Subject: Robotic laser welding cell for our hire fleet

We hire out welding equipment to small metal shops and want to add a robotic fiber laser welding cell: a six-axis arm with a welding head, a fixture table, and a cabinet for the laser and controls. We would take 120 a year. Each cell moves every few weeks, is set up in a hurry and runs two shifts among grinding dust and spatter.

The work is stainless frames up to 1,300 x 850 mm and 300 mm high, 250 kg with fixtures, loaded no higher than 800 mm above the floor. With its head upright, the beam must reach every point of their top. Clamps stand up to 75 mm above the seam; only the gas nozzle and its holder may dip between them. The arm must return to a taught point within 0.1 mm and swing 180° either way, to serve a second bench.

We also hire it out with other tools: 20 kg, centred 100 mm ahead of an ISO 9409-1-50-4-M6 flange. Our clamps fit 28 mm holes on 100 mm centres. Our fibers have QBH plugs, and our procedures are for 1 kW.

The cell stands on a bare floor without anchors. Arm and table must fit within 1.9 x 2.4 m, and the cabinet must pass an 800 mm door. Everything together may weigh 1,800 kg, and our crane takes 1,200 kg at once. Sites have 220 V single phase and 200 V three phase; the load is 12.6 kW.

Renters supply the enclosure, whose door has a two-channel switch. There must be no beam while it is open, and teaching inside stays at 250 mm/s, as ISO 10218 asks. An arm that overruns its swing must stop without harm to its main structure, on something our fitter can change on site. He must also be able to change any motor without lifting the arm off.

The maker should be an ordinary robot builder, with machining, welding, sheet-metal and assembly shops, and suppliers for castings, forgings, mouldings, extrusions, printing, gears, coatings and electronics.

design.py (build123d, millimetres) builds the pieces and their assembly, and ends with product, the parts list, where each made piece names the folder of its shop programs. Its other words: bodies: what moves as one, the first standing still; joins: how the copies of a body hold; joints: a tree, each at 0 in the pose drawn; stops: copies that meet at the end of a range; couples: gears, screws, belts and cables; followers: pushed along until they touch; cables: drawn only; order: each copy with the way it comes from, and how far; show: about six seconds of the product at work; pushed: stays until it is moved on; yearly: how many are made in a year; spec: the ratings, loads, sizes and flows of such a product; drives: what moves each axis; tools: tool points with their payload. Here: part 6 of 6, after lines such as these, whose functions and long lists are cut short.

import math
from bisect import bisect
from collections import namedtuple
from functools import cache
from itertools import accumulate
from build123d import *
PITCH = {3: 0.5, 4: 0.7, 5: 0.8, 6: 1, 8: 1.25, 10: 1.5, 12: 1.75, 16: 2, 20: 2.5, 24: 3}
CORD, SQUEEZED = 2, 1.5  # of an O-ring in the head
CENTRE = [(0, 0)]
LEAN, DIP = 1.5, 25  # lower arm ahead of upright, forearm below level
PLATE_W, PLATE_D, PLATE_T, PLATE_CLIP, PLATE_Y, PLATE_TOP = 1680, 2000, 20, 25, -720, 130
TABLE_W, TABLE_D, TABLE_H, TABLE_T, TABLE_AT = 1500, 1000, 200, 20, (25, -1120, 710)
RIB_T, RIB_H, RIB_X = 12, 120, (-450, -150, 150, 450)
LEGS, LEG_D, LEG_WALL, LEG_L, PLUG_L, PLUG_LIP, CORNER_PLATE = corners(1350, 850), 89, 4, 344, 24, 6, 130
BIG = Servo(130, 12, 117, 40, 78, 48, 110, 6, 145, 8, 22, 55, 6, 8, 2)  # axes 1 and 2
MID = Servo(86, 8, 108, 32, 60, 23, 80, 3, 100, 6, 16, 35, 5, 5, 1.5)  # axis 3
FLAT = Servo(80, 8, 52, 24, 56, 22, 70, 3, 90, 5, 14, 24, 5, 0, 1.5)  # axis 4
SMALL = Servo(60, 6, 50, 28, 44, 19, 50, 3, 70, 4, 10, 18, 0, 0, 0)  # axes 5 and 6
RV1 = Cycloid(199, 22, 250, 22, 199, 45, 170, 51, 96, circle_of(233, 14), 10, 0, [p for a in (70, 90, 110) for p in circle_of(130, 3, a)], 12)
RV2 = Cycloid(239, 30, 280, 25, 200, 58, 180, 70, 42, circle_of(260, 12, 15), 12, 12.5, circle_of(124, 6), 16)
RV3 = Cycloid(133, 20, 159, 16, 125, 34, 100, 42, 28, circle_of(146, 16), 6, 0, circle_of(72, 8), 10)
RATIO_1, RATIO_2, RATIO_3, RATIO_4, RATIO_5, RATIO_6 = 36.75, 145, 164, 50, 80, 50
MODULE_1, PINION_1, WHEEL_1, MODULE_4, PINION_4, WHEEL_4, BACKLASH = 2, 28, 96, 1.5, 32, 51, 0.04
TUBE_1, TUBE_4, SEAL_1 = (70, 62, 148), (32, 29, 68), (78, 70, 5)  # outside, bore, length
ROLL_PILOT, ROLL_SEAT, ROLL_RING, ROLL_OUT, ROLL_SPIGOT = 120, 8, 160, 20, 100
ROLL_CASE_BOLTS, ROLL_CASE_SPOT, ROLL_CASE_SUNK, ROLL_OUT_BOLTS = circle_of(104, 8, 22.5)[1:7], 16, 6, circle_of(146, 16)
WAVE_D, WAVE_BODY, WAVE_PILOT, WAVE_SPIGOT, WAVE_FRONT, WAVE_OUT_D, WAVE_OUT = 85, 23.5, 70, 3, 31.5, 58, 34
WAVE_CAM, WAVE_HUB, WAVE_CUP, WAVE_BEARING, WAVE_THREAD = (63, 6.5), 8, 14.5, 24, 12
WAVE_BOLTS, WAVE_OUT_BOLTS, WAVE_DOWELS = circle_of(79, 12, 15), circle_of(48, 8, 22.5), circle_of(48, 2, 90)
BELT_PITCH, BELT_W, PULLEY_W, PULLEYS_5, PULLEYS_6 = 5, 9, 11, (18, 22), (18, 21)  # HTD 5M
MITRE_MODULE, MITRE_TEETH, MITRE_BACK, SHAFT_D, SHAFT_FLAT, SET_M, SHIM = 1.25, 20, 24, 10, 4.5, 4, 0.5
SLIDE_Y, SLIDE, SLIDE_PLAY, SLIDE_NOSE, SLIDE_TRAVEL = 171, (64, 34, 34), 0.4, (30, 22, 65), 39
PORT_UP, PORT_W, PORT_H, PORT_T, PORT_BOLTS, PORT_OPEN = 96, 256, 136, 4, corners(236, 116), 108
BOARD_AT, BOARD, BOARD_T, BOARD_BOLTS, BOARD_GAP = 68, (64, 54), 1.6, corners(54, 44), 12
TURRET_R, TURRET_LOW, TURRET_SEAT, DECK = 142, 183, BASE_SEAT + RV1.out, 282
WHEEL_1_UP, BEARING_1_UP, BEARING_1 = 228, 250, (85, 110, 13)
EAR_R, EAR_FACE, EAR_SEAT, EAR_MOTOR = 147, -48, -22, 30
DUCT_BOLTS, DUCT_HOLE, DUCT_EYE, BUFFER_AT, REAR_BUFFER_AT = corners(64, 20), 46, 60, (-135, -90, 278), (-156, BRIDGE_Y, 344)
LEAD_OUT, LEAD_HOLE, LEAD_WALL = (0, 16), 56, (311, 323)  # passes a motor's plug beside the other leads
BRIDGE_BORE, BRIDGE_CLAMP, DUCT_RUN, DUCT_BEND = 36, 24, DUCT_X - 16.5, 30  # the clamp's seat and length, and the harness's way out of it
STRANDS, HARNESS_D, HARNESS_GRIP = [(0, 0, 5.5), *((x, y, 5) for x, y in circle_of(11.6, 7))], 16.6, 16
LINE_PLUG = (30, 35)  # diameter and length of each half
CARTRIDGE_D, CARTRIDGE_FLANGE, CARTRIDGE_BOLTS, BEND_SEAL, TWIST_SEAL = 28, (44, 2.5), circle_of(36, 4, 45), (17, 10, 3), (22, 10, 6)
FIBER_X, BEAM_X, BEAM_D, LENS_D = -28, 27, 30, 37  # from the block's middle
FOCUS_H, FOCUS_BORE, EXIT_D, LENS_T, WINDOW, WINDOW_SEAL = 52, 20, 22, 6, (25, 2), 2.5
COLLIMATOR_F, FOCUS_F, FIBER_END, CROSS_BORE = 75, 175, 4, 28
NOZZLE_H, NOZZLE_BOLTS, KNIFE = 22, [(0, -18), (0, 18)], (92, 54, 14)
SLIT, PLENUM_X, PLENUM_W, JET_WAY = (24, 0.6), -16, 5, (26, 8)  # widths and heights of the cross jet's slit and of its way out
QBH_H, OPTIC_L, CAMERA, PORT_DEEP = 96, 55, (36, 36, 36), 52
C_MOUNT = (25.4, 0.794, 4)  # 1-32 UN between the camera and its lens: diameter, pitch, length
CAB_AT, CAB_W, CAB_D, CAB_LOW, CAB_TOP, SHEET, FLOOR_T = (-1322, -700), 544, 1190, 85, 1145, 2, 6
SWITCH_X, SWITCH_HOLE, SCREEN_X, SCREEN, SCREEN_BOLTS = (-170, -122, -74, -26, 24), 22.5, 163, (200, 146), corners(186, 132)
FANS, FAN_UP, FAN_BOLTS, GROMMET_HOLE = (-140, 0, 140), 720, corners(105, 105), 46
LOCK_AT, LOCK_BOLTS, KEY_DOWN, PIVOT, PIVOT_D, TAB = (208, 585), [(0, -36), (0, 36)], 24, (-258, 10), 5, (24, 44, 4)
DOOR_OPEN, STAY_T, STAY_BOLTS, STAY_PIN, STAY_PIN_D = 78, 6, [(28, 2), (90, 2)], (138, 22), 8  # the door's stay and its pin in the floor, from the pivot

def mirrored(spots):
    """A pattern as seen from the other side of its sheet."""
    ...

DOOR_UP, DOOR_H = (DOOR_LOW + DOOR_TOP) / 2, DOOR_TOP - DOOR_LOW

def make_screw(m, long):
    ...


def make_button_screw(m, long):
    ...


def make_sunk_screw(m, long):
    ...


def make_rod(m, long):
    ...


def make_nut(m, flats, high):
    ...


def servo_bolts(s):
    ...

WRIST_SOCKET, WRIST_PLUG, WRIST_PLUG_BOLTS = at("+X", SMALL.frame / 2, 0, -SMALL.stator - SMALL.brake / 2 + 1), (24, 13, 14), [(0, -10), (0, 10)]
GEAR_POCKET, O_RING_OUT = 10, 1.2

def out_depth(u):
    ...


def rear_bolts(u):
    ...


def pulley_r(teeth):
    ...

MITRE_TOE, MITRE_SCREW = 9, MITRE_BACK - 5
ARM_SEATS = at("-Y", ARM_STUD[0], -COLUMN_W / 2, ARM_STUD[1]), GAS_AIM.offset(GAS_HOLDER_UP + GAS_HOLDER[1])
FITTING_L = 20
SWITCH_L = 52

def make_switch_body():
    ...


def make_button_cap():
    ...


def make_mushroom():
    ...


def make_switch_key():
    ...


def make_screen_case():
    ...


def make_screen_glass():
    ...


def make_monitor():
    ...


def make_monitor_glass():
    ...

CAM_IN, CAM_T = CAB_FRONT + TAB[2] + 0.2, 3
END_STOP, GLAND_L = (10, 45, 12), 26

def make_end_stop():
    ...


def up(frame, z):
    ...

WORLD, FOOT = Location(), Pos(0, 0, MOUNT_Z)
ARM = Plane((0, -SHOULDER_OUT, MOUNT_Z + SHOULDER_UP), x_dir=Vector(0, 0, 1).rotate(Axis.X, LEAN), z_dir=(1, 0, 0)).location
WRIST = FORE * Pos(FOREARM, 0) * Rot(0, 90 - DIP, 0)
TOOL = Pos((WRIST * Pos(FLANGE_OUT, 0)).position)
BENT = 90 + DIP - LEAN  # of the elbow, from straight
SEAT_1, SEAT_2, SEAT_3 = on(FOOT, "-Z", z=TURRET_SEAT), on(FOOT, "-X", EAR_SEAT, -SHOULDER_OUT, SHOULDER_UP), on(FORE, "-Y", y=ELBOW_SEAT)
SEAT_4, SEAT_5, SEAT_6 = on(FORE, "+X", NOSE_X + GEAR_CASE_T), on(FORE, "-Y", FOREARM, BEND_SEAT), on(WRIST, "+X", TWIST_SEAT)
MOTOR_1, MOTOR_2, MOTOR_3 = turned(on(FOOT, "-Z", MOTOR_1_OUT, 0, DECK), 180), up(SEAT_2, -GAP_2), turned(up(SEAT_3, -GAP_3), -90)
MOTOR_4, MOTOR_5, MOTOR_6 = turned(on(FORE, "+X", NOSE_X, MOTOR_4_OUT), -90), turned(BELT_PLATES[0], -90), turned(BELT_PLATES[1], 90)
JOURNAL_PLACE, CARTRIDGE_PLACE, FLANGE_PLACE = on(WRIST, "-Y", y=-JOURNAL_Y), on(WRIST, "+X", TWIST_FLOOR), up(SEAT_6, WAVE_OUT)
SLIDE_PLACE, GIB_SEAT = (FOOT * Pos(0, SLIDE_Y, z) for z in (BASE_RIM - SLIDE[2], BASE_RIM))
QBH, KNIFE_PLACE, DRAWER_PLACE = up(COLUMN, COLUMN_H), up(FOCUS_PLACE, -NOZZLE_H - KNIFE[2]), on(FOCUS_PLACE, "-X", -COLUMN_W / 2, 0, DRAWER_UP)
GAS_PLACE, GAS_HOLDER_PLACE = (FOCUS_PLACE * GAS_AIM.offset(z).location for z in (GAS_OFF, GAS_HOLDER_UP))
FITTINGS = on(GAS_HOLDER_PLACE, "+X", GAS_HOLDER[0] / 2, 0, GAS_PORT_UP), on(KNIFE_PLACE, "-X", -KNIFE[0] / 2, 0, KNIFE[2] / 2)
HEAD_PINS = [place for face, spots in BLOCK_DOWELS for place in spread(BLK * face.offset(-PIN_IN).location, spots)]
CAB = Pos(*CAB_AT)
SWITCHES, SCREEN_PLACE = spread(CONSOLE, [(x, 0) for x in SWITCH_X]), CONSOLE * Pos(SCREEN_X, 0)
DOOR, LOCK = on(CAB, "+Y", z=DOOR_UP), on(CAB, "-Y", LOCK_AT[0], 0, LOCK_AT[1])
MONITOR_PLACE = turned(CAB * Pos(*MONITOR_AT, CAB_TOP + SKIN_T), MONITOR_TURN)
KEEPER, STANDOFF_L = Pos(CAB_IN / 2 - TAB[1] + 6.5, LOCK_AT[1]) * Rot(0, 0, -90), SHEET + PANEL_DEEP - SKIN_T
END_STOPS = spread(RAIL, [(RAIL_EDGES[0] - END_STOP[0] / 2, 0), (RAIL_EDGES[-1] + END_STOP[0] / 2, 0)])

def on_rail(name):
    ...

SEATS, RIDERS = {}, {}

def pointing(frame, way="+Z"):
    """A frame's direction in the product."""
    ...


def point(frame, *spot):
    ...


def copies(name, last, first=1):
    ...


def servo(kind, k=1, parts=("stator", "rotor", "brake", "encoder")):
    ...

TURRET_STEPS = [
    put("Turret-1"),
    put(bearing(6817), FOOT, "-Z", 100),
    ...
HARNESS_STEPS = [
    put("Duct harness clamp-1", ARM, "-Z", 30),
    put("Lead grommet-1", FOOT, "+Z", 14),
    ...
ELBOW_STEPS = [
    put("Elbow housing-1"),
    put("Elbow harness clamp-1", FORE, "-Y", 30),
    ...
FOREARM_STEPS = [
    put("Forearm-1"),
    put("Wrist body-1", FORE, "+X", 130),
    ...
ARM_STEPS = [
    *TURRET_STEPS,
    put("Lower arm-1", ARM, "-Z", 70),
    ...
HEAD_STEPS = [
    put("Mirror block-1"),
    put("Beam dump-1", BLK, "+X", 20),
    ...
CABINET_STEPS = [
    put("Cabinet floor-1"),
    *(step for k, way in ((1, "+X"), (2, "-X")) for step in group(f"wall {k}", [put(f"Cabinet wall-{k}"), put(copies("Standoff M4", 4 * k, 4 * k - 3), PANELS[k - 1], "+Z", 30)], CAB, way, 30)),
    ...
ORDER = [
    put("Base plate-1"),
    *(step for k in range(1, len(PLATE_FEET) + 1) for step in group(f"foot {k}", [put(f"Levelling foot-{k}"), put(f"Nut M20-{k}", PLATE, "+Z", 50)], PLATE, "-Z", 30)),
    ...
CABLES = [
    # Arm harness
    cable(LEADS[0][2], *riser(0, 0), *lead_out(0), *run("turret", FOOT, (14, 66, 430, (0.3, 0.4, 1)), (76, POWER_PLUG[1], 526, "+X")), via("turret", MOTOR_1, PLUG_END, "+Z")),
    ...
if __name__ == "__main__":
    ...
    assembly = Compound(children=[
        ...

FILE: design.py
        *[place * make_end_stop() for place in END_STOPS],  # End stop
        on_rail("Earth terminals"),  # Earth terminals-1
        on_rail("Main breaker"),  # Main breaker-1
        on_rail("Chiller breaker"),  # Chiller breaker-1
        on_rail("Supply breaker"),  # Supply breaker-1
        on_rail("Laser breaker"),  # Laser breaker-1
        on_rail("Contactor"),  # Contactor-1
        on_rail("Safety relay"),  # Safety relay-1
        on_rail("Beam relay"),  # Beam relay-1
        on_rail("Power supply"),  # Power supply-1
        on_rail("Weld controller"),  # Weld controller-1
        on_rail("Gas valve"),  # Gas valve-1
        SWITCHES[0] * make_switch_body(),  # Key switch-1
        SWITCHES[0] * make_switch_key(),  # Key-1
        SWITCHES[1] * make_switch_body(),  # Start switch-1
        SWITCHES[1] * make_button_cap(),  # Green button-1
        *[place * make_switch_body() for place in SWITCHES[2:4]],  # Mode switch
        *[place * make_button_cap() for place in SWITCHES[2:4]],  # White button
        SWITCHES[4] * make_switch_body(),  # Stop switch-1
        SWITCHES[4] * make_mushroom(),  # Mushroom-1
        *[up(place, -SHEET - 6) * make_nut(22, 27, 6) for place in SWITCHES],  # Ring nut
        SCREEN_PLACE * make_screen_case(),  # Touch screen-1
        SCREEN_PLACE * make_screen_glass(),  # Screen glass-1
        MONITOR_PLACE * make_monitor(),  # Monitor-1
        MONITOR_PLACE * make_monitor_glass(),  # Monitor glass-1

        *[place * make_button_screw(3, 8) for place in SEATS["Button screw M3x8"]],  # Button screw M3x8
        *[place * make_button_screw(4, 8) for place in SEATS["Button screw M4x8"]],  # Button screw M4x8
        *[place * make_button_screw(4, 10) for place in SEATS["Button screw M4x10"]],  # Button screw M4x10
        *[place * make_sunk_screw(3, 10) for place in SEATS["Sunk screw M3x10"]],  # Sunk screw M3x10
        *[place * make_screw(3, 6) for place in SEATS["Screw M3x6"]],  # Screw M3x6
        *[place * make_screw(3, 8) for place in SEATS["Screw M3x8"]],  # Screw M3x8
        *[place * make_screw(3, 10) for place in SEATS["Screw M3x10"]],  # Screw M3x10
        *[place * make_screw(3, 30) for place in SEATS["Screw M3x30"]],  # Screw M3x30
        *[place * make_screw(3, 35) for place in SEATS["Screw M3x35"]],  # Screw M3x35
        *[place * make_screw(4, 6) for place in SEATS["Screw M4x6"]],  # Screw M4x6
        *[place * make_screw(4, 8) for place in SEATS["Screw M4x8"]],  # Screw M4x8
        *[place * make_screw(4, 10) for place in SEATS["Screw M4x10"]],  # Screw M4x10
        *[place * make_screw(4, 12) for place in SEATS["Screw M4x12"]],  # Screw M4x12
        *[place * make_screw(4, 45) for place in SEATS["Screw M4x45"]],  # Screw M4x45
        *[place * make_screw(4, 55) for place in SEATS["Screw M4x55"]],  # Screw M4x55
        *[place * make_screw(4, 60) for place in SEATS["Screw M4x60"]],  # Screw M4x60
        *[place * make_screw(5, 10) for place in SEATS["Screw M5x10"]],  # Screw M5x10
        *[place * make_screw(5, 12) for place in SEATS["Screw M5x12"]],  # Screw M5x12
        *[place * make_screw(5, 16) for place in SEATS["Screw M5x16"]],  # Screw M5x16
        *[place * make_screw(5, 20) for place in SEATS["Screw M5x20"]],  # Screw M5x20
        *[place * make_screw(5, 25) for place in SEATS["Screw M5x25"]],  # Screw M5x25
        *[place * make_screw(5, 35) for place in SEATS["Screw M5x35"]],  # Screw M5x35
        *[place * make_screw(5, 60) for place in SEATS["Screw M5x60"]],  # Screw M5x60
        *[place * make_screw(6, 10) for place in SEATS["Screw M6x10"]],  # Screw M6x10
        *[place * make_screw(6, 14) for place in SEATS["Screw M6x14"]],  # Screw M6x14
        *[place * make_screw(6, 16) for place in SEATS["Screw M6x16"]],  # Screw M6x16
        *[place * make_screw(6, 20) for place in SEATS["Screw M6x20"]],  # Screw M6x20
        *[place * make_screw(6, 30) for place in SEATS["Screw M6x30"]],  # Screw M6x30
        *[place * make_screw(6, 35) for place in SEATS["Screw M6x35"]],  # Screw M6x35
        *[place * make_screw(8, 20) for place in SEATS["Screw M8x20"]],  # Screw M8x20
        *[place * make_screw(8, 25) for place in SEATS["Screw M8x25"]],  # Screw M8x25
        *[place * make_screw(10, 35) for place in SEATS["Screw M10x35"]],  # Screw M10x35
        *[place * make_screw(10, 40) for place in SEATS["Screw M10x40"]],  # Screw M10x40
        *[place * make_screw(12, 30) for place in SEATS["Screw M12x30"]],  # Screw M12x30
        *[place * make_screw(12, 40) for place in SEATS["Screw M12x40"]],  # Screw M12x40
        *[place * make_screw(16, 40) for place in SEATS["Screw M16x40"]],  # Screw M16x40
        *[place * make_screw(16, 45) for place in SEATS["Screw M16x45"]],  # Screw M16x45
        *[place * make_rod(3, 5) for place in SEATS["Set screw M3x5"]],  # Set screw M3x5
        *[place * make_rod(3, 12) for place in SEATS["Set screw M3x12"]],  # Set screw M3x12
        *[place * make_rod(4, 5) for place in SEATS["Set screw M4x5"]],  # Set screw M4x5
        *[place * make_rod(4, 6) for place in SEATS["Set screw M4x6"]],  # Set screw M4x6
        *[place * make_rod(6, 10) for place in SEATS["Set screw M6x10"]],  # Set screw M6x10
    ])


def made(material, finish, *names, **more):
    return {name: {"folder": name.lower().replace(" ", "_"), "material": material, "finish": finish, **more} for name in names}


def bought(what, finish, grams, *threads, material="steel", **more):
    return {"bought": what, "finish": finish, "material": material, "grams": round(grams, 1 if grams < 1 else None), **({"threads": [t for some in threads for t in some]} if threads else {}), **more}


def thread(m, start, end, spots=CENTRE, male=False, pitch=0):
    """Threads along z, one at each spot."""
    return [{"male": male, "d": m, "pitch": pitch or PITCH[m], "from": [x, y, start], "to": [x, y, end]} for x, y in spots]


def cross_thread(r, z):
    """The thread of a hub's set screw."""
    return [{"male": False, "d": SET_M, "pitch": PITCH[SET_M], "from": [r, 0, z], "to": [SHAFT_D / 2, 0, z]}]


def plug_threads():
    """Those of a wrist servo's socket."""
    return [{"male": False, "d": 3, "pitch": PITCH[3], "from": point(WRIST_SOCKET.location, *spot, 0), "to": point(WRIST_SOCKET.location, *spot, -7)} for spot in WRIST_PLUG_BOLTS]


def servo_name(s, watts):
    return f"AC servo motor, frame {s.frame}, 200 V {watts} W, with 24 V spring brake and 17-bit absolute encoder" + ", and its power plug" * (s is BIG)


def servo_pieces(kind, s, watts, grams):
    what = servo_name(s, watts)
    return {f"{kind} servo stator": bought(what, "black paint", 0.56 * grams, *[thread(s.screw, 0, -s.flange, servo_bolts(s))] * (not s.key)),
            f"{kind} servo rotor": bought(what, "steel", 0.22 * grams, *[thread(s.end, s.reach, s.reach - 2.4 * s.end)] if s.end else []),
            f"{kind} servo brake": bought(what, "black paint", 0.18 * grams, *[plug_threads()] * (s is SMALL)), f"{kind} servo encoder": bought(what, "black plastic", 0.04 * grams),
            **({f"{kind} servo O-ring": {"bought": f"ORING {s.pilot}x{s.cord}"}} if s.cord else {})}


def reducer_pieces(axis, what, finish, grams, input_grams, case_threads, output_threads):
    return {f"Reducer {axis} case": bought(what, finish, 0.42 * grams, *[case_threads] * bool(case_threads)),
            f"Reducer {axis} output": bought(what, "steel", 0.58 * grams - input_grams, output_threads), f"Reducer {axis} input": bought(what, "steel", input_grams)}


def cycloid_pieces(axis, u, what, *grams):
    return reducer_pieces(axis, what, CREAM, *grams, thread(5, -u.back, 13 - u.back, rear_bolts(u)), thread(u.out_m, u.out, u.out - out_depth(u), mirrored(u.out_bolts)))


def wave_pieces(axis, ratio, peak):
    what = f"flat strain wave reducer, CSD-25-2UH class, {ratio}:1, {peak} N m peak, with crossed roller bearing, keyed wave generator and two dowel holes"
    return reducer_pieces(axis, what, "blackened steel", 1060, 155, [], thread(5, WAVE_OUT, WAVE_OUT - WAVE_THREAD, WAVE_OUT_BOLTS))


def bearing_pieces(size, grams):
    what = f"deep groove ball bearing {size}-2RS"
    return {f"Bearing {size} inner ring": bought(what, "steel", 0.35 * grams), f"Bearing {size} outer ring": bought(what, "steel", 0.65 * grams)}


def switch_pieces(body, cap, what, bezel, finish):
    return {body: bought(what, bezel, 45, thread(22, 0, -SWITCH_L, male=True, pitch=1), material="PA6"), cap: bought(what, finish, 8, material="PC")}


def hinge(name, link, moves, frame, way="+Z", **more):
    return {"name": name, "type": "hinge", "on": link, "moves": moves, "at": point(frame), "axis": pointing(frame, way), **more}


def joined(how, first, *others):
    return [[first, other, how] for other in others]


def geared(axis, follows, ratio):
    return {"follows": follows, "drive": f"axis {axis}", "ratio": ratio, "between": [f"Reducer {axis} input-1", f"Reducer {axis} {'case' if axis in (1, 3) else 'output'}-1"], "unit": True}


def drive(axis, kind, k, rated, peak, speed, **more):
    return {"joint": f"axis {axis}", "by": servo(kind, k)[:2], "rated": rated, "peak": peak, "speed": speed, "brake": True, **more}


def fixed_parts(kind, k=1):
    return servo(kind, k, ("stator", "brake", "encoder"))


def each(*names):
    return [name if name.rpartition("-")[2].isdigit() else name + "-1" for name in names]


def pose(seconds, *angles, **more):
    return {"move": {f"axis {k}": angle for k, angle in enumerate(angles, 1)}, "seconds": seconds, **more}


# Taught points: a fillet weld round the foot of the branch, with the head tilted 40 degrees.
HOME, PARK_LEFT, PARK_RIGHT = (0, 0, 0, 0, 0, 0), (-85, -10, -20, 0, 0, 0), (95, -10, -20, 0, 0, 0)
APPROACH, RETRACT = (-1.7, 41.6, -30.8, 28.8, 19.2, 37.5), (19.2, 28.5, -8, -19.5, 15.8, -21.3)
SEAM = [(0.5, 42.8, -25.8, 30.5, 12.9, 35.9), (5.8, 42.4, -25, 19.3, 18.8, 22.4), (10.7, 39.8, -20.2, 6.9, 19.9, 7.6),
        (14.8, 35.6, -12.2, -6.6, 16.3, -6.8), (17.3, 30.3, -2.5, -21.2, 8.5, -19.9)]
CREAM, BLACK, SLATE, PALE = "#e8e8dc paint", "#1d1d1f paint", "#3a3a3e paint", "#c9cac6 paint"
CONNECTOR = "modular heavy-duty connector, size 24B, 500 V, contacts of 70 A, 40 A and 10 A with earth, bulkhead housing with two levers, and hood"
STANDARDS = {"Screw": "ISO4762", "Button screw": "ISO7380", "Sunk screw": "ISO10642", "Set screw": "ISO4026"}
LINKS = {
    "frame": [],
    "turret": each("Turret", "Reducer 1 case", "O-ring 1", "Bearing 6817 outer ring", *fixed_parts("Large", 1), *fixed_parts("Large", 2), *copies("Motor plug", 2), *copies("Grease plug", 4),
                   *copies("Large servo O-ring", 2), "Reducer 2 case", "O-ring 2", *copies("Buffer", 2), "Lead grommet", "Duct", "Duct harness clamp", "Duct grommet", "Duct cover"),
    "centre gear": each("Reducer 1 input", "Turret wheel", "Bearing 6817 inner ring", "Shaft seal"),
    "stop slide": each("Stop slide", *copies("Crush tube", 2), *copies("Stop buffer", 2)),
    "rotor 1": each("Large servo rotor-1", "Turret pinion"),
    "rotor 2": each("Large servo rotor-2", "Reducer 2 input"),
    "lower arm": each("Lower arm", "Reducer 2 output", "Reducer 3 output", "Arm top cover", "Arm low cover", *copies("Bundle clip", 3), *copies("Harness clip", 2),
                      "Plug holder", "Line socket", "Line plug", "Harness trough", *copies("Washer M16", len(RV2.out_bolts)), *copies("Washer M10", len(RV3.out_bolts))),
    "elbow": each("Elbow housing", "Elbow cover", "Reducer 3 case", "O-ring 3", "Elbow motor plate", *fixed_parts("Elbow"), *fixed_parts("Roll"), "Mast foot", "Mast tube", "Bundle holder",
                  "Gear case", *copies("Dowel 6x16", 2), "Roll tube", "Reducer 4 case", *copies("Grease plug", 8, 5), *copies("Edge trim", 2),
                  "Elbow servo O-ring", "Roll servo O-ring", "V-ring", "Elbow harness clamp", "Harness ring", *copies("Elbow buffer", 2)),
    "rotor 3": each("Elbow servo rotor", "Reducer 3 input"),
    "roll input": each("Reducer 4 input", "Roll wheel"),
    "rotor 4": each("Roll servo rotor", "Roll pinion"),
    "forearm": each("Forearm", "Reducer 4 output", "Forearm lid", *copies("Side cover", 2), *copies("Belt plate", 2), *fixed_parts("Wrist", 1), *fixed_parts("Wrist", 2),
                    *copies("Wrist plug", 2), "Bend belt", "Twist belt", "Reducer 5 case", "Input cap", "Bend seal", "Bearing 6900 outer ring-5", "Bearing cap", "Bearing 6807 outer ring"),
    "rotor 5": each("Wrist servo rotor-1", "Pulley 18-1"),
    "bend input": each("Reducer 5 input", "Bend shaft", "Shaft key-1", "Shim-4", *copies("Bearing 6900 inner ring", 6, 5), "Pulley 22"),
    "rotor 6": each("Wrist servo rotor-2", "Pulley 18-2"),
    "wrist": each("Wrist body", "Reducer 5 output", "Journal", "Twist seal", "Gear cartridge", "Bearing 6807 inner ring", *copies("Bearing 6900 outer ring", 4), "Bearing 6900 outer ring-6",
                  "Reducer 6 case", "Nose ring", *copies("Dowel 5x10", 2), *copies("Grease plug", 11, 10)),
    "cross shaft": each("Cross shaft", "Pulley 21", "Mitre gear-2", "Shim-1", "Washer M4-1", *copies("Bearing 6900 inner ring", 2)),
    "twist input": each("Reducer 6 input", "Twist shaft", "Shaft key-2", "Mitre gear-1", *copies("Shim", 3, 2), *copies("Washer M4", 3, 2), *copies("Bearing 6900 inner ring", 4, 3)),
    "flange": each("Tool flange", "Reducer 6 output", *copies("Dowel 5x10", 4, 3), "Dowel 6x24", "Spacer", "Bracket arm", "Bracket upright", "Bracket gusset", "Mirror block", "Wobble mirror", "Dichroic mirror",
                   "Collimator housing", "Collimating lens", "Focusing lens", "Fiber socket", "Fiber plug", "View tube", "Camera lens", "Camera", "Focus housing", "Window drawer", "Window",
                   "Jointed arm", "Arm knob", "Nozzle ring", "Air knife", "Gas tube", *copies("Gas fitting", 2), *copies("Lens O-ring", 2), "Beam dump", "Window seal",
                   "Lens tube", "Nozzle holder", *copies("Dowel 4x10", len(HEAD_PINS))),
    "door": each("Door", "Door stay", "Lock", "Earth stud-2", "Ring lug-2", "Nut M6-2"),
    "latch": each("Lock knob", "Lock cam")}

product = {
    "name": "Robotic fiber laser welding cell",
    "yearly": 120,
    "pieces": {
        **made("mild steel S235", BLACK, "Base plate", "Pedestal foot", "Pedestal wall", "Pedestal top", "Leg tube"),
        **made("mild steel S235", BLACK, "Leg plug", threads=thread(20, 0, PLUG_L)),
        **made("structural steel S355", "#8d8a8b steel", "Table top", "Table side", "Table end", "Table rib"),
        **made("structural steel S355", "#8d8a8b steel", "Corner plate", threads=thread(20, 0, TABLE_T)),
        **made("steel C45", "blackened steel", "Table stop", "Clamp bar"),
        **made("structural steel S355", CREAM, "Slide gib"),
        **made("ductile iron", CREAM, "Base", "Turret"),
        # The foundry delivers the aluminium castings in temper T6; that treatment is no step of their plans
        **made("aluminium A356", CREAM, "Lower arm", "Elbow housing", "Gear case", "Forearm", "Wrist body"),
        **made("aluminium 6061-T6", CREAM, "Duct", "Side cover", "Nose ring"),
        **made("aluminium 5052-H32", CREAM, "Arm top cover", "Arm low cover", "Forearm lid"),
        **made("PA12", CREAM, "Duct cover", "Elbow cover"),
        **made("PA12", "white plastic", "Harness ring", "Harness trough"),
        **made("mild steel S235", CREAM, "Connector plate", "Mast foot", "Mast tube", "Bundle holder"),
        **made("mild steel S235", "zinc steel", "Belt plate", "Roll tube", "Crush tube"),
        **made("steel C45", "steel", "Turret tube"),
        # The gears' flanks are ground after hardening, and each pair is matched for its backlash
        **made("case-hardening steel 16MnCr5", "steel", "Turret pinion", "Turret wheel", "Roll pinion", "Roll wheel"),
        **made("alloy steel 42CrMo4", "blackened steel", "Stop slide", "Journal", "Gear cartridge", "Cross shaft", "Bend shaft", "Twist shaft", "Tool flange"),
        **made("aluminium 6061-T6", "aluminium", "Elbow motor plate", "Bearing cap", "Input cap", "Mirror block", "Collimator housing", "Focus housing", "Nozzle ring", "View tube", "Nozzle holder"),
        **made("aluminium 6061-T6", "#1b1b1d anodised aluminium", "Spacer", "Bracket arm", "Bracket upright", "Bracket gusset", "Air knife", "Lens tube", "Beam dump"),
        **made("aluminium 6061-T6", "#1f4fb0 anodised aluminium", "Window drawer"),
        **made("copper", "copper", "Gas tube"),
        **made("FR4", "green", "Battery board"),
        **made("mild steel S235", SLATE, "Cabinet floor", "Door tab", "Door stay"),
        **made("steel DC01", SLATE, "Cabinet wall", "Cabinet back", "Partition", "Shelf", "Console", "Cabinet lid", "Door"),
        **made("steel DC01", PALE, "Side panel"),

        **servo_pieces("Large", BIG, 3000, 11500), **servo_pieces("Elbow", MID, 1000, 4600), **servo_pieces("Roll", FLAT, 400, 2300), **servo_pieces("Wrist", SMALL, 200, 1300),
        **cycloid_pieces(1, RV1, f"hollow cycloidal reducer, RV-100C class, {RATIO_1}:1, with centre gear and main bearings", 19500, 1500),
        **cycloid_pieces(2, RV2, f"cycloidal reducer, RV-160E class, {RATIO_2}:1, with input gear and main bearings", 26400, 440),
        **cycloid_pieces(3, RV3, f"cycloidal reducer, RV-42N class, {RATIO_3}:1, with input gear and main bearings", 6300, 130),
        **reducer_pieces(4, f"hollow strain wave reducer, size 32, {RATIO_4}:1, with crossed roller bearing", "steel", 3200, 320,
                         thread(6, -ROLL_SEAT, 14 - ROLL_SEAT, ROLL_CASE_BOLTS), thread(5, ROLL_OUT, ROLL_OUT - 12, ROLL_OUT_BOLTS)),
        **wave_pieces(5, RATIO_5, 96), **wave_pieces(6, RATIO_6, 69),
        **bearing_pieces(6817, 270), **bearing_pieces(6807, 29), **bearing_pieces(6900, 10),
        **{f"O-ring {k}": {"bought": f"ORING {u.pilot + O_RING_OUT:g}x2"} for k, u in enumerate((RV1, RV2, RV3), 1)},
        **{f"Pulley {teeth}": bought(f"toothed pulley HTD 5M, {teeth} teeth, bore 10", "aluminium", 22, cross_thread(pulley_r(teeth), PULLEY_W / 2), material="aluminium") for teeth in {*PULLEYS_5, *PULLEYS_6}},
        "Bend belt": bought("toothed belt HTD 475-5M-9", "black rubber", 16, material="rubber CR"),
        "Twist belt": bought("toothed belt HTD 635-5M-9", "black rubber", 21, material="rubber CR"),
        "Mitre gear": bought("mitre gear, module 1.25, 20 teeth, hardened, bore 10", "blackened steel", 30, cross_thread(10, MITRE_SCREW)),
        "Motor plug": bought(servo_name(BIG, 3000), "#74777a paint", 160, material="aluminium"),
        "Grease plug": bought("socket screw plug M10 with sealing coat", "blackened steel", 4, thread(10, 1, -7, male=True)),
        "Buffer": bought("polyurethane buffer 32 x 32 x 13 with M6 stud", "#d9d6b8 plastic", 16, thread(6, 0, -7, male=True), material="TPU"),
        "Elbow buffer": bought("polyurethane buffer 15 x 10 with M5 stud", "#e0d2a0 plastic", 4, thread(5, 0, -6, male=True), material="TPU"),
        "Stop buffer": bought("polyurethane push-in buffer for tube 22 x 2", "#e0d2a0 plastic", 5, material="TPU"),
        "Shaft key": bought("parallel key DIN 6885 A 3 x 3 x 6", "steel", 0.4),
        **{name: bought(f"radial shaft seal {bore} x {outside} x {long}", "black rubber", grams, material="rubber FKM")
           for name, (outside, bore, long), grams in (("Shaft seal", SEAL_1, 9), ("Bend seal", BEND_SEAL, 1), ("Twist seal", TWIST_SEAL, 3))},
        "Wrist plug": bought("keyed angle plug for a servo's power, brake and encoder, 250 V 10 A", "black plastic", 12, material="PA6"),
        "Harness clip": bought(f"rubber-lined cable clamp {HARNESS_GRIP}", "black plastic", 8, material="PA6"),
        "Plug holder": bought(f"rubber-lined cable clamp {LINE_PLUG[0]}", "black plastic", 12, material="PA6"),
        **{name: bought("keyed circular line connector, 48 contacts, 250 V 13 A, socket and plug", "#8b8e91 plastic", 35, material="PA6") for name in ("Line socket", "Line plug")},
        **{f"Washer M{m}": bought(f"hardened washer ISO 7092 M{m}, 300 HV", "blackened steel", grams) for m, grams in ((10, 2), (16, 8))},
        "Washer M4": bought("hardened shaft end washer 4.3 x 12 x 2.5, 45 HRC", "blackened steel", 2),
        "Shim": bought("bearing shim 10 x 13 x 0.5, chosen for backlash and end play", "steel", 0.2),
        "V-ring": bought("V-ring VA-32", "black rubber", 2, material="rubber NBR"),
        "Lead grommet": bought(f"split rubber cable clamp and grommet for a {LEAD_HOLE} hole", "black rubber", 30, material="rubber NBR"),
        "Duct harness clamp": bought(f"split rubber cable clamp {HARNESS_GRIP} with bell mouth, for a {BRIDGE_BORE} hole", "black rubber", 28, material="rubber NBR"),
        "Elbow harness clamp": bought(f"split rubber cable clamp {HARNESS_GRIP} with slanted bore, for a slot of 22 x 48", "black rubber", 11, material="rubber NBR"),
        "Duct grommet": bought(f"grommet {DUCT_EYE - 6} for a {DUCT_EYE} hole", "black rubber", 8, material="rubber EPDM"),
        "Edge trim": bought("clip-on edge grommet for a 3 mm wall, cut to length", "#e8e8dc plastic", 9, material="TPE"),
        "Bundle clip": bought("conduit holder NW 36", "black plastic", 18, material="PA6"),
        "Socket": bought(CONNECTOR, "#8b8e91 paint", 330, material="aluminium"),
        "Hood": bought(CONNECTOR, "#8b8e91 paint", 380, material="aluminium"),

        "Collimating lens": bought(f"fused silica lens, 37 mm, focal length {COLLIMATOR_F}, coated for 1080 nm", "clear", 14, material="glass"),
        "Focusing lens": bought(f"fused silica lens, 37 mm, focal length {FOCUS_F}, coated for 1080 nm", "clear", 14, material="glass"),
        "Lens O-ring": {"bought": f"ORING {LENS_D - 2 * CORD}x{CORD}"},
        "Window seal": bought("spring-energised PTFE face seal 21 x 25 x 2.7, drawn squeezed", "white plastic", 1, material="PTFE"),
        "Window": bought("fused silica protective window 25 x 2", "clear", 2, material="glass"),
        "Wobble mirror": bought("galvanometer 24 V 10 W with 45 degree mirror", "aluminium", 240, material="aluminium"),
        "Dichroic mirror": bought("dichroic mirror in its mount, 45 degrees, 1080 nm", "aluminium", 50, material="aluminium"),
        "Fiber socket": bought("QBH fiber connector, water cooled, socket and plug", "#e4e4e6 anodised aluminium", 190, material="aluminium"),
        "Fiber plug": bought("QBH fiber connector, water cooled, socket and plug", "stainless steel", 220),
        "Camera": bought("seam camera 12 V 2 W with 50 mm lens", "#c81e24 paint", 90, thread(C_MOUNT[0], OPTIC_L, OPTIC_L + C_MOUNT[2] + 2, pitch=C_MOUNT[1]), material="aluminium"),
        "Camera lens": bought("seam camera 12 V 2 W with 50 mm lens", "black paint", 120, thread(C_MOUNT[0], OPTIC_L, OPTIC_L + C_MOUNT[2], male=True, pitch=C_MOUNT[1]), material="aluminium"),
        "Jointed arm": bought("jointed holder arm with two M5 studs and locking knob", "#1c78c8 anodised aluminium", 90,
                              [{"male": True, "d": 5, "pitch": PITCH[5], "from": point(seat.location), "to": point(seat.location, 0, 0, -6)} for seat in ARM_SEATS], material="aluminium"),
        "Arm knob": bought("jointed holder arm with two M5 studs and locking knob", "black plastic", 10, material="PA6"),
        "Gas fitting": bought("push-in fitting M5 for 6 mm hose", "nickel", 5, thread(5, 0, -4, male=True), material="brass"),

        "Levelling foot": bought("levelling foot M20 x 100, pad 100", "chrome", 750, thread(20, PLATE_TOP, 40, male=True)),
        "Table foot": bought("adjusting foot M20 x 45, pad 80", "zinc steel", 480, thread(20, 56, 12, male=True)),
        "Eye bolt": bought("lifting eye DIN 580 M24", "zinc steel", 870, thread(24, 0, -36, male=True)),
        "Clamping bolt": bought("system 28 ball-lock clamping bolt for a grip of 45, 25 kN", "blackened steel", 400),
        "Sample sheet": bought("stainless sheet 420 x 395 x 2", "#cfc6c0 stainless steel", 2600, material="stainless steel 304", prop=True),
        "Sample branch": bought("stainless Y branch, tube 51 x 2", "stainless steel", 600, material="stainless steel 304", prop=True),
        "Controller": bought("robot controller 200 V 5600 W with six servo amplifiers, brake outputs, safety contactors, stop, guard and mode inputs, I/O and teach pendant", "#dcddd2 paint", 40000),
        "Pendant": bought("robot controller 200 V 5600 W with six servo amplifiers, brake outputs, safety contactors, stop, guard and mode inputs, I/O and teach pendant", "black plastic", 1500, material="ABS"),

        "Laser source": bought("fiber laser source 1 kW, 220 V 3400 W, water cooled, with two-channel interlock", "#4a4d52 paint", 42000),
        "Chiller": bought("two-circuit water chiller 220 V 2400 W, 16 litres, with its fan, flow switches and alarm contact", "#dadad6 paint", 68000),
        "Exhaust seal": bought("self-adhesive EPDM sponge strip 16 x 18, cut to length", "black rubber", 60, material="foam"),
        "Fan": bought("fan 120 x 38, 24 V 6 W", "black plastic", 280, thread(4, 0, 10, FAN_BOLTS), material="PBT-GF30"),
        "Rail": bought("top-hat rail EN 60715 35 x 7.5", "zinc steel", 150),
        "End stop": bought("end bracket for a 35 mm rail", "grey plastic", 7, thread(3, 3 + END_STOP[2], 7.5), material="PA6"),
        "Earth terminals": bought("protective earth terminal block, 12 ways, 10 mm2", "#7fae2a plastic", 90, material="PA6"),
        "Main breaker": bought("two-pole residual current circuit breaker with overcurrent protection, 230 V 40 A 30 mA", "#e6e6e2 plastic", 240, material="PA6"),
        **{f"{load} breaker": bought(f"circuit breaker, live and neutral, 230 V {amps} A", "#e6e6e2 plastic", 110, material="PA6") for load, amps in (("Chiller", 16), ("Supply", 6), ("Laser", 20))},
        "Ring lug": bought("earth ring lug M6 for 6 mm2, with paint-cutting teeth", "tin", 3, material="copper"),
        "Contactor": bought("contactor 230 V 40 A with mirror contact, coil 24 V 5 W", "#55585c plastic", 420, material="PA6"),
        **{name: bought("two-channel safety relay with feedback input, four safety contacts and a signal output, 24 V 2 W", "#e8c820 plastic", 160, material="PA6") for name in ("Safety relay", "Beam relay")},
        "Power supply": bought("power supply 230 V to 24 V 10 A, with 12 V output", "aluminium", 900, material="aluminium"),
        "Weld controller": bought("weld and wobble controller with robot I/O, 24 V 15 W", "#30523a plastic", 450, material="PC"),
        "Gas valve": bought("twin solenoid valve for argon and air, 24 V 10 W, 10 bar, on a rail clip", "black plastic", 420, material="brass"),
        **switch_pieces("Key switch", "Key", "key switch OFF, TEACH, WELD, 22 mm, two positive contacts for each mode, key free in all three, 24 V 2 A", "chrome", "nickel"),
        **switch_pieces("Start switch", "Green button", "green push button switch, 22 mm, 24 V 2 A", "black plastic", "#12a58c plastic"),
        **switch_pieces("Mode switch", "White button", "white push button switch, 22 mm, 24 V 2 A", "chrome", "#dfe8e6 plastic"),
        **switch_pieces("Stop switch", "Mushroom", "emergency stop switch, 22 mm, two break contacts, 24 V 2 A", "#e8c020 plastic", "#d8262c plastic"),
        "Ring nut": bought("ring nut M22 x 1", "black plastic", 3, thread(22, 0, 6, pitch=1), material="PA6"),
        "Touch screen": bought("touch screen, 7 inch, 24 V 6 W", "#2a2a2c plastic", 520, thread(4, 0, 7.5, SCREEN_BOLTS), material="ABS"),
        "Screen glass": bought("touch screen, 7 inch, 24 V 6 W", "#b9bcc0 plastic", 40, material="glass"),
        "Monitor": bought("monitor, 8 inch, 12 V 8 W, on its stand", "black plastic", 700, material="ABS"),
        "Monitor glass": bought("monitor, 8 inch, 12 V 8 W, on its stand", "#38383a plastic", 70, material="glass"),
        "Lock": bought("keyed quarter-turn cabinet lock with handle", "chrome", 150, thread(4, 0, 8, LOCK_BOLTS), material="zinc"),
        "Lock knob": bought("keyed quarter-turn cabinet lock with handle", "chrome", 70, thread(4, 0.3 - CAM_IN - CAM_T, 12 - CAM_IN - CAM_T), material="zinc"),
        "Lock cam": bought("cam 40 for a quarter-turn lock", "zinc steel", 19),
        "Door pad": bought("self-adhesive EPDM sponge pad 20 x 20 x 28", "black rubber", 2, material="foam"),
        "Caster fork": bought("swivel plate caster with brake, wheel 62, 100 kg", "zinc steel", 300),
        "Caster wheel": bought("swivel plate caster with brake, wheel 62, 100 kg", "#e9e2c4 plastic", 80, material="PA6"),
        **{f"Gland M{m}": bought(f"cable gland M{m} x 1.5", "black plastic", 0.6 * m, thread(m, 0, -8, male=True, pitch=1.5), material="PA6") for m in (20, 25)},
        **{f"Gland nut M{m}": bought(f"gland lock nut M{m} x 1.5", "black plastic", 0.1 * m, thread(m, 0, 5, pitch=1.5), material="PA6") for m in (20, 25)},
        "Grommet": bought("grommet 34 for a 46 hole", "black rubber", 10, material="rubber EPDM"),

        **{name: {"bought": f"{STANDARDS[name.rsplit(' ', 1)[0]]} {name.split()[-1]}"} for name in SEATS},
        **{name: {"bought": what} for name, what in {
            "Nut M20": "ISO4032 M20", "Thin nut M20": "ISO4035 M20", "Thin nut M24": "ISO4035 M24", "Nut M6": "ISO4032 M6", "Earth stud": "STUD M6x10",
            "Leg stud": "ROD M20x40", "Dowel 12x30": "ISO2338 12x30", "Dowel 6x16": "ISO2338 6x16",
            "Dowel 6x24": "ISO2338 6x24", "Dowel 5x10": "ISO2338 5x10", "Dowel 4x10": "ISO2338 4x10", "Pivot pin": "ISO2338 5x16", "Stay pin": "ISO2338 8x16", "Pivot washer": "NYLON M5", "Clinch nut": "CLINCH M4",
            "Standoff M3": f"STANDOFF M3x{PORT_T + BOARD_GAP}", "Standoff M4": f"STANDOFF M4x{STANDOFF_L:g}"}.items()}},
    "bodies": {link: names + RIDERS.get(link, []) for link, names in LINKS.items()},
    "joins": [
        *joined("weld", "Pedestal foot-1", *copies("Pedestal wall", 4)), *joined("weld", "Pedestal top-1", *copies("Pedestal wall", 4)),

        *joined("press", "Pedestal top-1", *copies("Dowel 12x30", 2)),
        *joined("weld", "Table top-1", *copies("Table side", 2), *copies("Table end", 2), *copies("Table rib", len(RIB_X))),
        *(j for k in range(1, 5) for j in joined("weld", f"Corner plate-{k}", f"Table end-{(k + 1) // 2}", f"Table side-{2 - k % 2}") + joined("weld", f"Leg tube-{k}", f"Leg plug-{k}", f"Leg plug-{k + 4}")),
        *([name, "Base plate-1", "rests"] for name in ("Controller-1", *copies("Table foot", 4))),
        *([name, "Table top-1", "rests"] for name in each("Sample sheet", "Table stop", "Clamp bar", "Clamping bolt-3")), ["Sample branch-1", "Sample sheet-1", "rests"],
        ["Turret tube-1", "Base-1", "press"], *joined("press", "Connector plate-1", *copies("Standoff M3", 4)),
        *(j for k in (1, 2) for j in joined("press", f"Crush tube-{k}", "Stop slide-1", f"Stop buffer-{k}")),
        # Both keyed wheels are warmed and pressed home, with a brass anvil under the shaft's far end; reducer 1 comes with its centre gear loose
        ["Bearing 6817 outer ring-1", "Turret-1", "press"], *joined("press", "Reducer 1 input-1", "Turret wheel-1", "Bearing 6817 inner ring-1", "Shaft seal-1"),
        ["Lead grommet-1", "Turret-1", "press"], ["Duct harness clamp-1", "Turret-1", "press"], ["Elbow harness clamp-1", "Elbow housing-1", "press"], ["Plug holder-1", "Line socket-1", "clamp"],
        ["Roll tube-1", "V-ring-1", "press"], *joined("clamp", "Bundle holder-1", *copies("Edge trim", 2)),
        *joined("weld", "Mast tube-1", "Mast foot-1", "Bundle holder-1"), *joined("press", "Elbow housing-1", *copies("Dowel 6x16", 2)), ["Roll tube-1", "Gear case-1", "press"],
        ["Roll wheel-1", "Reducer 4 input-1", "press"],
        ["Bearing 6807 outer ring-1", "Bearing cap-1", "press"], *joined("press", "Journal-1", "Bearing 6807 inner ring-1", *copies("Bearing 6900 outer ring", 2), "Twist seal-1"),
        *joined("press", "Gear cartridge-1", *copies("Bearing 6900 outer ring", 4, 3)), *joined("press", "Input cap-1", "Bearing 6900 outer ring-5", "Bend seal-1"),
        *(j for shaft, k in (("Cross", 1), ("Twist", 3), ("Bend", 5)) for j in joined("press", f"{shaft} shaft-1", *copies("Bearing 6900 inner ring", k + 1, k))),
        *joined("press", "Reducer 5 output-1", *copies("Dowel 5x10", 2), "Bearing 6900 outer ring-6"), *joined("press", "Reducer 6 output-1", *copies("Dowel 5x10", 4, 3)),
        ["Dowel 6x24-1", "Spacer-1", "press"], *joined("weld", "Bracket arm-1", "Bracket upright-1", "Bracket gusset-1"), ["Bracket gusset-1", "Bracket upright-1", "weld"],
        *joined("press", "Mirror block-1", "View tube-1", "Beam dump-1", *copies("Dowel 4x10", len(HEAD_PINS))), ["Gas tube-1", "Nozzle holder-1", "press"],
        *(j for wall in copies("Cabinet wall", 2) for j in joined("weld", wall, *each("Cabinet floor", "Cabinet back", "Partition", "Shelf", "Console", "Cabinet lid"))),
        *joined("weld", "Cabinet lid-1", "Console-1", "Cabinet back-1"),  # seam welded all along, so that the roof is tight
        ["Door tab-1", "Cabinet wall-2", "weld"], ["Door tab-2", "Cabinet wall-1", "weld"], ["Pivot pin-1", "Cabinet floor-1", "press"], ["Stay pin-1", "Cabinet floor-1", "press"], ["Pivot pin-2", "Door tab-1", "press"],
        ["Door pad-1", "Door tab-2", "glue"], ["Exhaust seal-1", "Cabinet back-1", "glue"], *([f"Earth stud-{k}", sheet, "press"] for k, sheet in enumerate(each("Partition", "Door", *copies("Side panel", 2)), 1)),
        *joined("press", "Cabinet wall-1", *copies("Standoff M4", 4)), *joined("press", "Cabinet wall-2", *copies("Standoff M4", 8, 5)),
        *joined("press", "Shelf-1", *copies("Clinch nut", 4)), *joined("press", "Partition-1", *copies("Clinch nut", 6, 5)), *joined("press", "Cabinet lid-1", *copies("Clinch nut", 8, 7))],
    "joints": [
        hinge("axis 1", "frame", "turret", up(FOOT, TURRET_SEAT), range=[-180, 180]),
        hinge("axis 2", "turret", "lower arm", up(ARM, EAR_SEAT), range=[-105 - LEAN, 155 - LEAN]),
        hinge("axis 3", "lower arm", "elbow", SEAT_3, "-Z", range=[-150 - BENT, 163 - BENT]),
        hinge("axis 4", "elbow", "forearm", SEAT_4, range=[-270, 270]),
        hinge("axis 5", "forearm", "wrist", WRIST, "+Y", range=[-145 - (90 - DIP), 145 - (90 - DIP)]),
        hinge("axis 6", "wrist", "flange", FLANGE_PLACE, range=[-360, 360]),
        hinge("centre gear", "turret", "centre gear", up(FOOT, WHEEL_1_UP)),
        hinge("rotor 1", "turret", "rotor 1", MOTOR_1, "-Z"), hinge("rotor 2", "turret", "rotor 2", MOTOR_2, "-Z"), hinge("rotor 3", "elbow", "rotor 3", MOTOR_3, "-Z"),
        hinge("roll input", "elbow", "roll input", SEAT_4), hinge("rotor 4", "elbow", "rotor 4", MOTOR_4),
        hinge("bend input", "forearm", "bend input", SEAT_5, "-Z"), hinge("rotor 5", "forearm", "rotor 5", MOTOR_5),
        hinge("twist input", "wrist", "twist input", SEAT_6), hinge("cross shaft", "wrist", "cross shaft", JOURNAL_PLACE), hinge("rotor 6", "forearm", "rotor 6", MOTOR_6),
        {"name": "stop slide", "type": "slide", "on": "frame", "moves": "stop slide", "at": point(SLIDE_PLACE, 0, 0, SLIDE[2] / 2), "axis": [1, 0, 0], "range": [-SLIDE_TRAVEL, SLIDE_TRAVEL]},
        hinge("door", "frame", "door", CAB * Pos(*PIVOT, DOOR_UP), "-Z", range=[0, DOOR_OPEN], after={"latch": 90}, holds_by="hand"),  # the pad presses it out against the lock's cam
        hinge("latch", "door", "latch", LOCK, range=[0, 90], holds_by=["Lock-1", "Lock knob-1"])],
    "stops": [*({"joint": "stop slide", "at": side * SLIDE_TRAVEL, "between": [f"Stop buffer-{k}", "Base-1"]} for k, side in ((1, -1), (2, 1))),
              {"joint": "door", "at": DOOR_OPEN, "between": ["Door stay-1", "Stay pin-1"]}],
    "followers": [{"joint": "stop slide", "between": ["Stop slide-1", "Turret-1"], "pushed": True}],
    "couples": [
        geared(1, "centre gear", -RATIO_1), geared(2, "rotor 2", RATIO_2), geared(3, "rotor 3", -RATIO_3),
        geared(4, "roll input", -RATIO_4), geared(5, "bend input", -RATIO_5), geared(6, "twist input", -RATIO_6),
        {"follows": "rotor 1", "drive": "centre gear", "ratio": -WHEEL_1 / PINION_1, "between": ["Turret pinion-1", "Turret wheel-1"]},
        {"follows": "rotor 4", "drive": "roll input", "ratio": -WHEEL_4 / PINION_4, "between": ["Roll pinion-1", "Roll wheel-1"]},
        {"follows": "rotor 5", "drive": "bend input", "between": ["Pulley 18-1", "Pulley 22-1"], "belt": "Bend belt-1"},
        {"follows": "cross shaft", "drive": "twist input", "ratio": -1, "between": ["Mitre gear-2", "Mitre gear-1"]},
        {"follows": "rotor 6", "drive": "cross shaft", "between": ["Pulley 18-2", "Pulley 21-1"], "belt": "Twist belt-1"}],
    # Rated: the servo's 9.55, 9.55, 3.18, 1.27, 0.64 and 0.64 N m, by the ratio, less a fifth to a quarter. Peak: three times that, or the amplifier's limit, within what the reducer bears.
    # At full speed the servos turn 3,990, 4,950, 5,740, 5,310, 5,870 and 5,930 rpm; the large ones may turn 5,000, the others 6,000.
    # Reducers 5 and 6 then take in 4,800 and 5,080 rpm of the 5,600 allowed, and bear 60 and 38 N m on average.
    "drives": [drive(1, "Large", 1, 930, 2400, 190), drive(2, "Large", 2, 1100, 3300, 205), drive(3, "Elbow", 1, 410, 1000, 210),
               drive(4, "Roll", 1, 75, 210, 400), drive(5, "Wrist", 1, 47, 82, 360), drive(6, "Wrist", 2, 29, 56, 610, **{"with": "axis 5"})],
    # The arm's payload is rated at its flange; the beam's focus lies 175 under the focusing lens.
    "tools": [{"on": "Tool flange-1", "at": point(TOOL), "payload_kg": 20}],
    "cables": CABLES,
    "order": ORDER,
    "show": [pose(0.9, *PARK_LEFT), pose(1.1, *APPROACH), pose(0.3, *SEAM[0]), *(pose(0.5, *spot, steady=True) for spot in SEAM[1:]),
             pose(0.3, *RETRACT), pose(0.9, *PARK_RIGHT), pose(0.8, *HOME)],
    "spec": {"grams": 1600000, "volts": 220, "watts": 12600,
             "flows": [{"of": "argon", "bar": 2, "in": point(FITTINGS[0], 0, 0, FITTING_L - 3), "out": point(GAS_PLACE, 0, 0, 3), "bore": 1.5},
                       {"of": "air", "bar": 4, "in": point(FITTINGS[1], 0, 0, FITTING_L - 3), "out": point(KNIFE_PLACE, -EXIT_D / 2 - 2, 0, KNIFE[2] - SLIT[1] / 2), "bore": 0.3}]}}
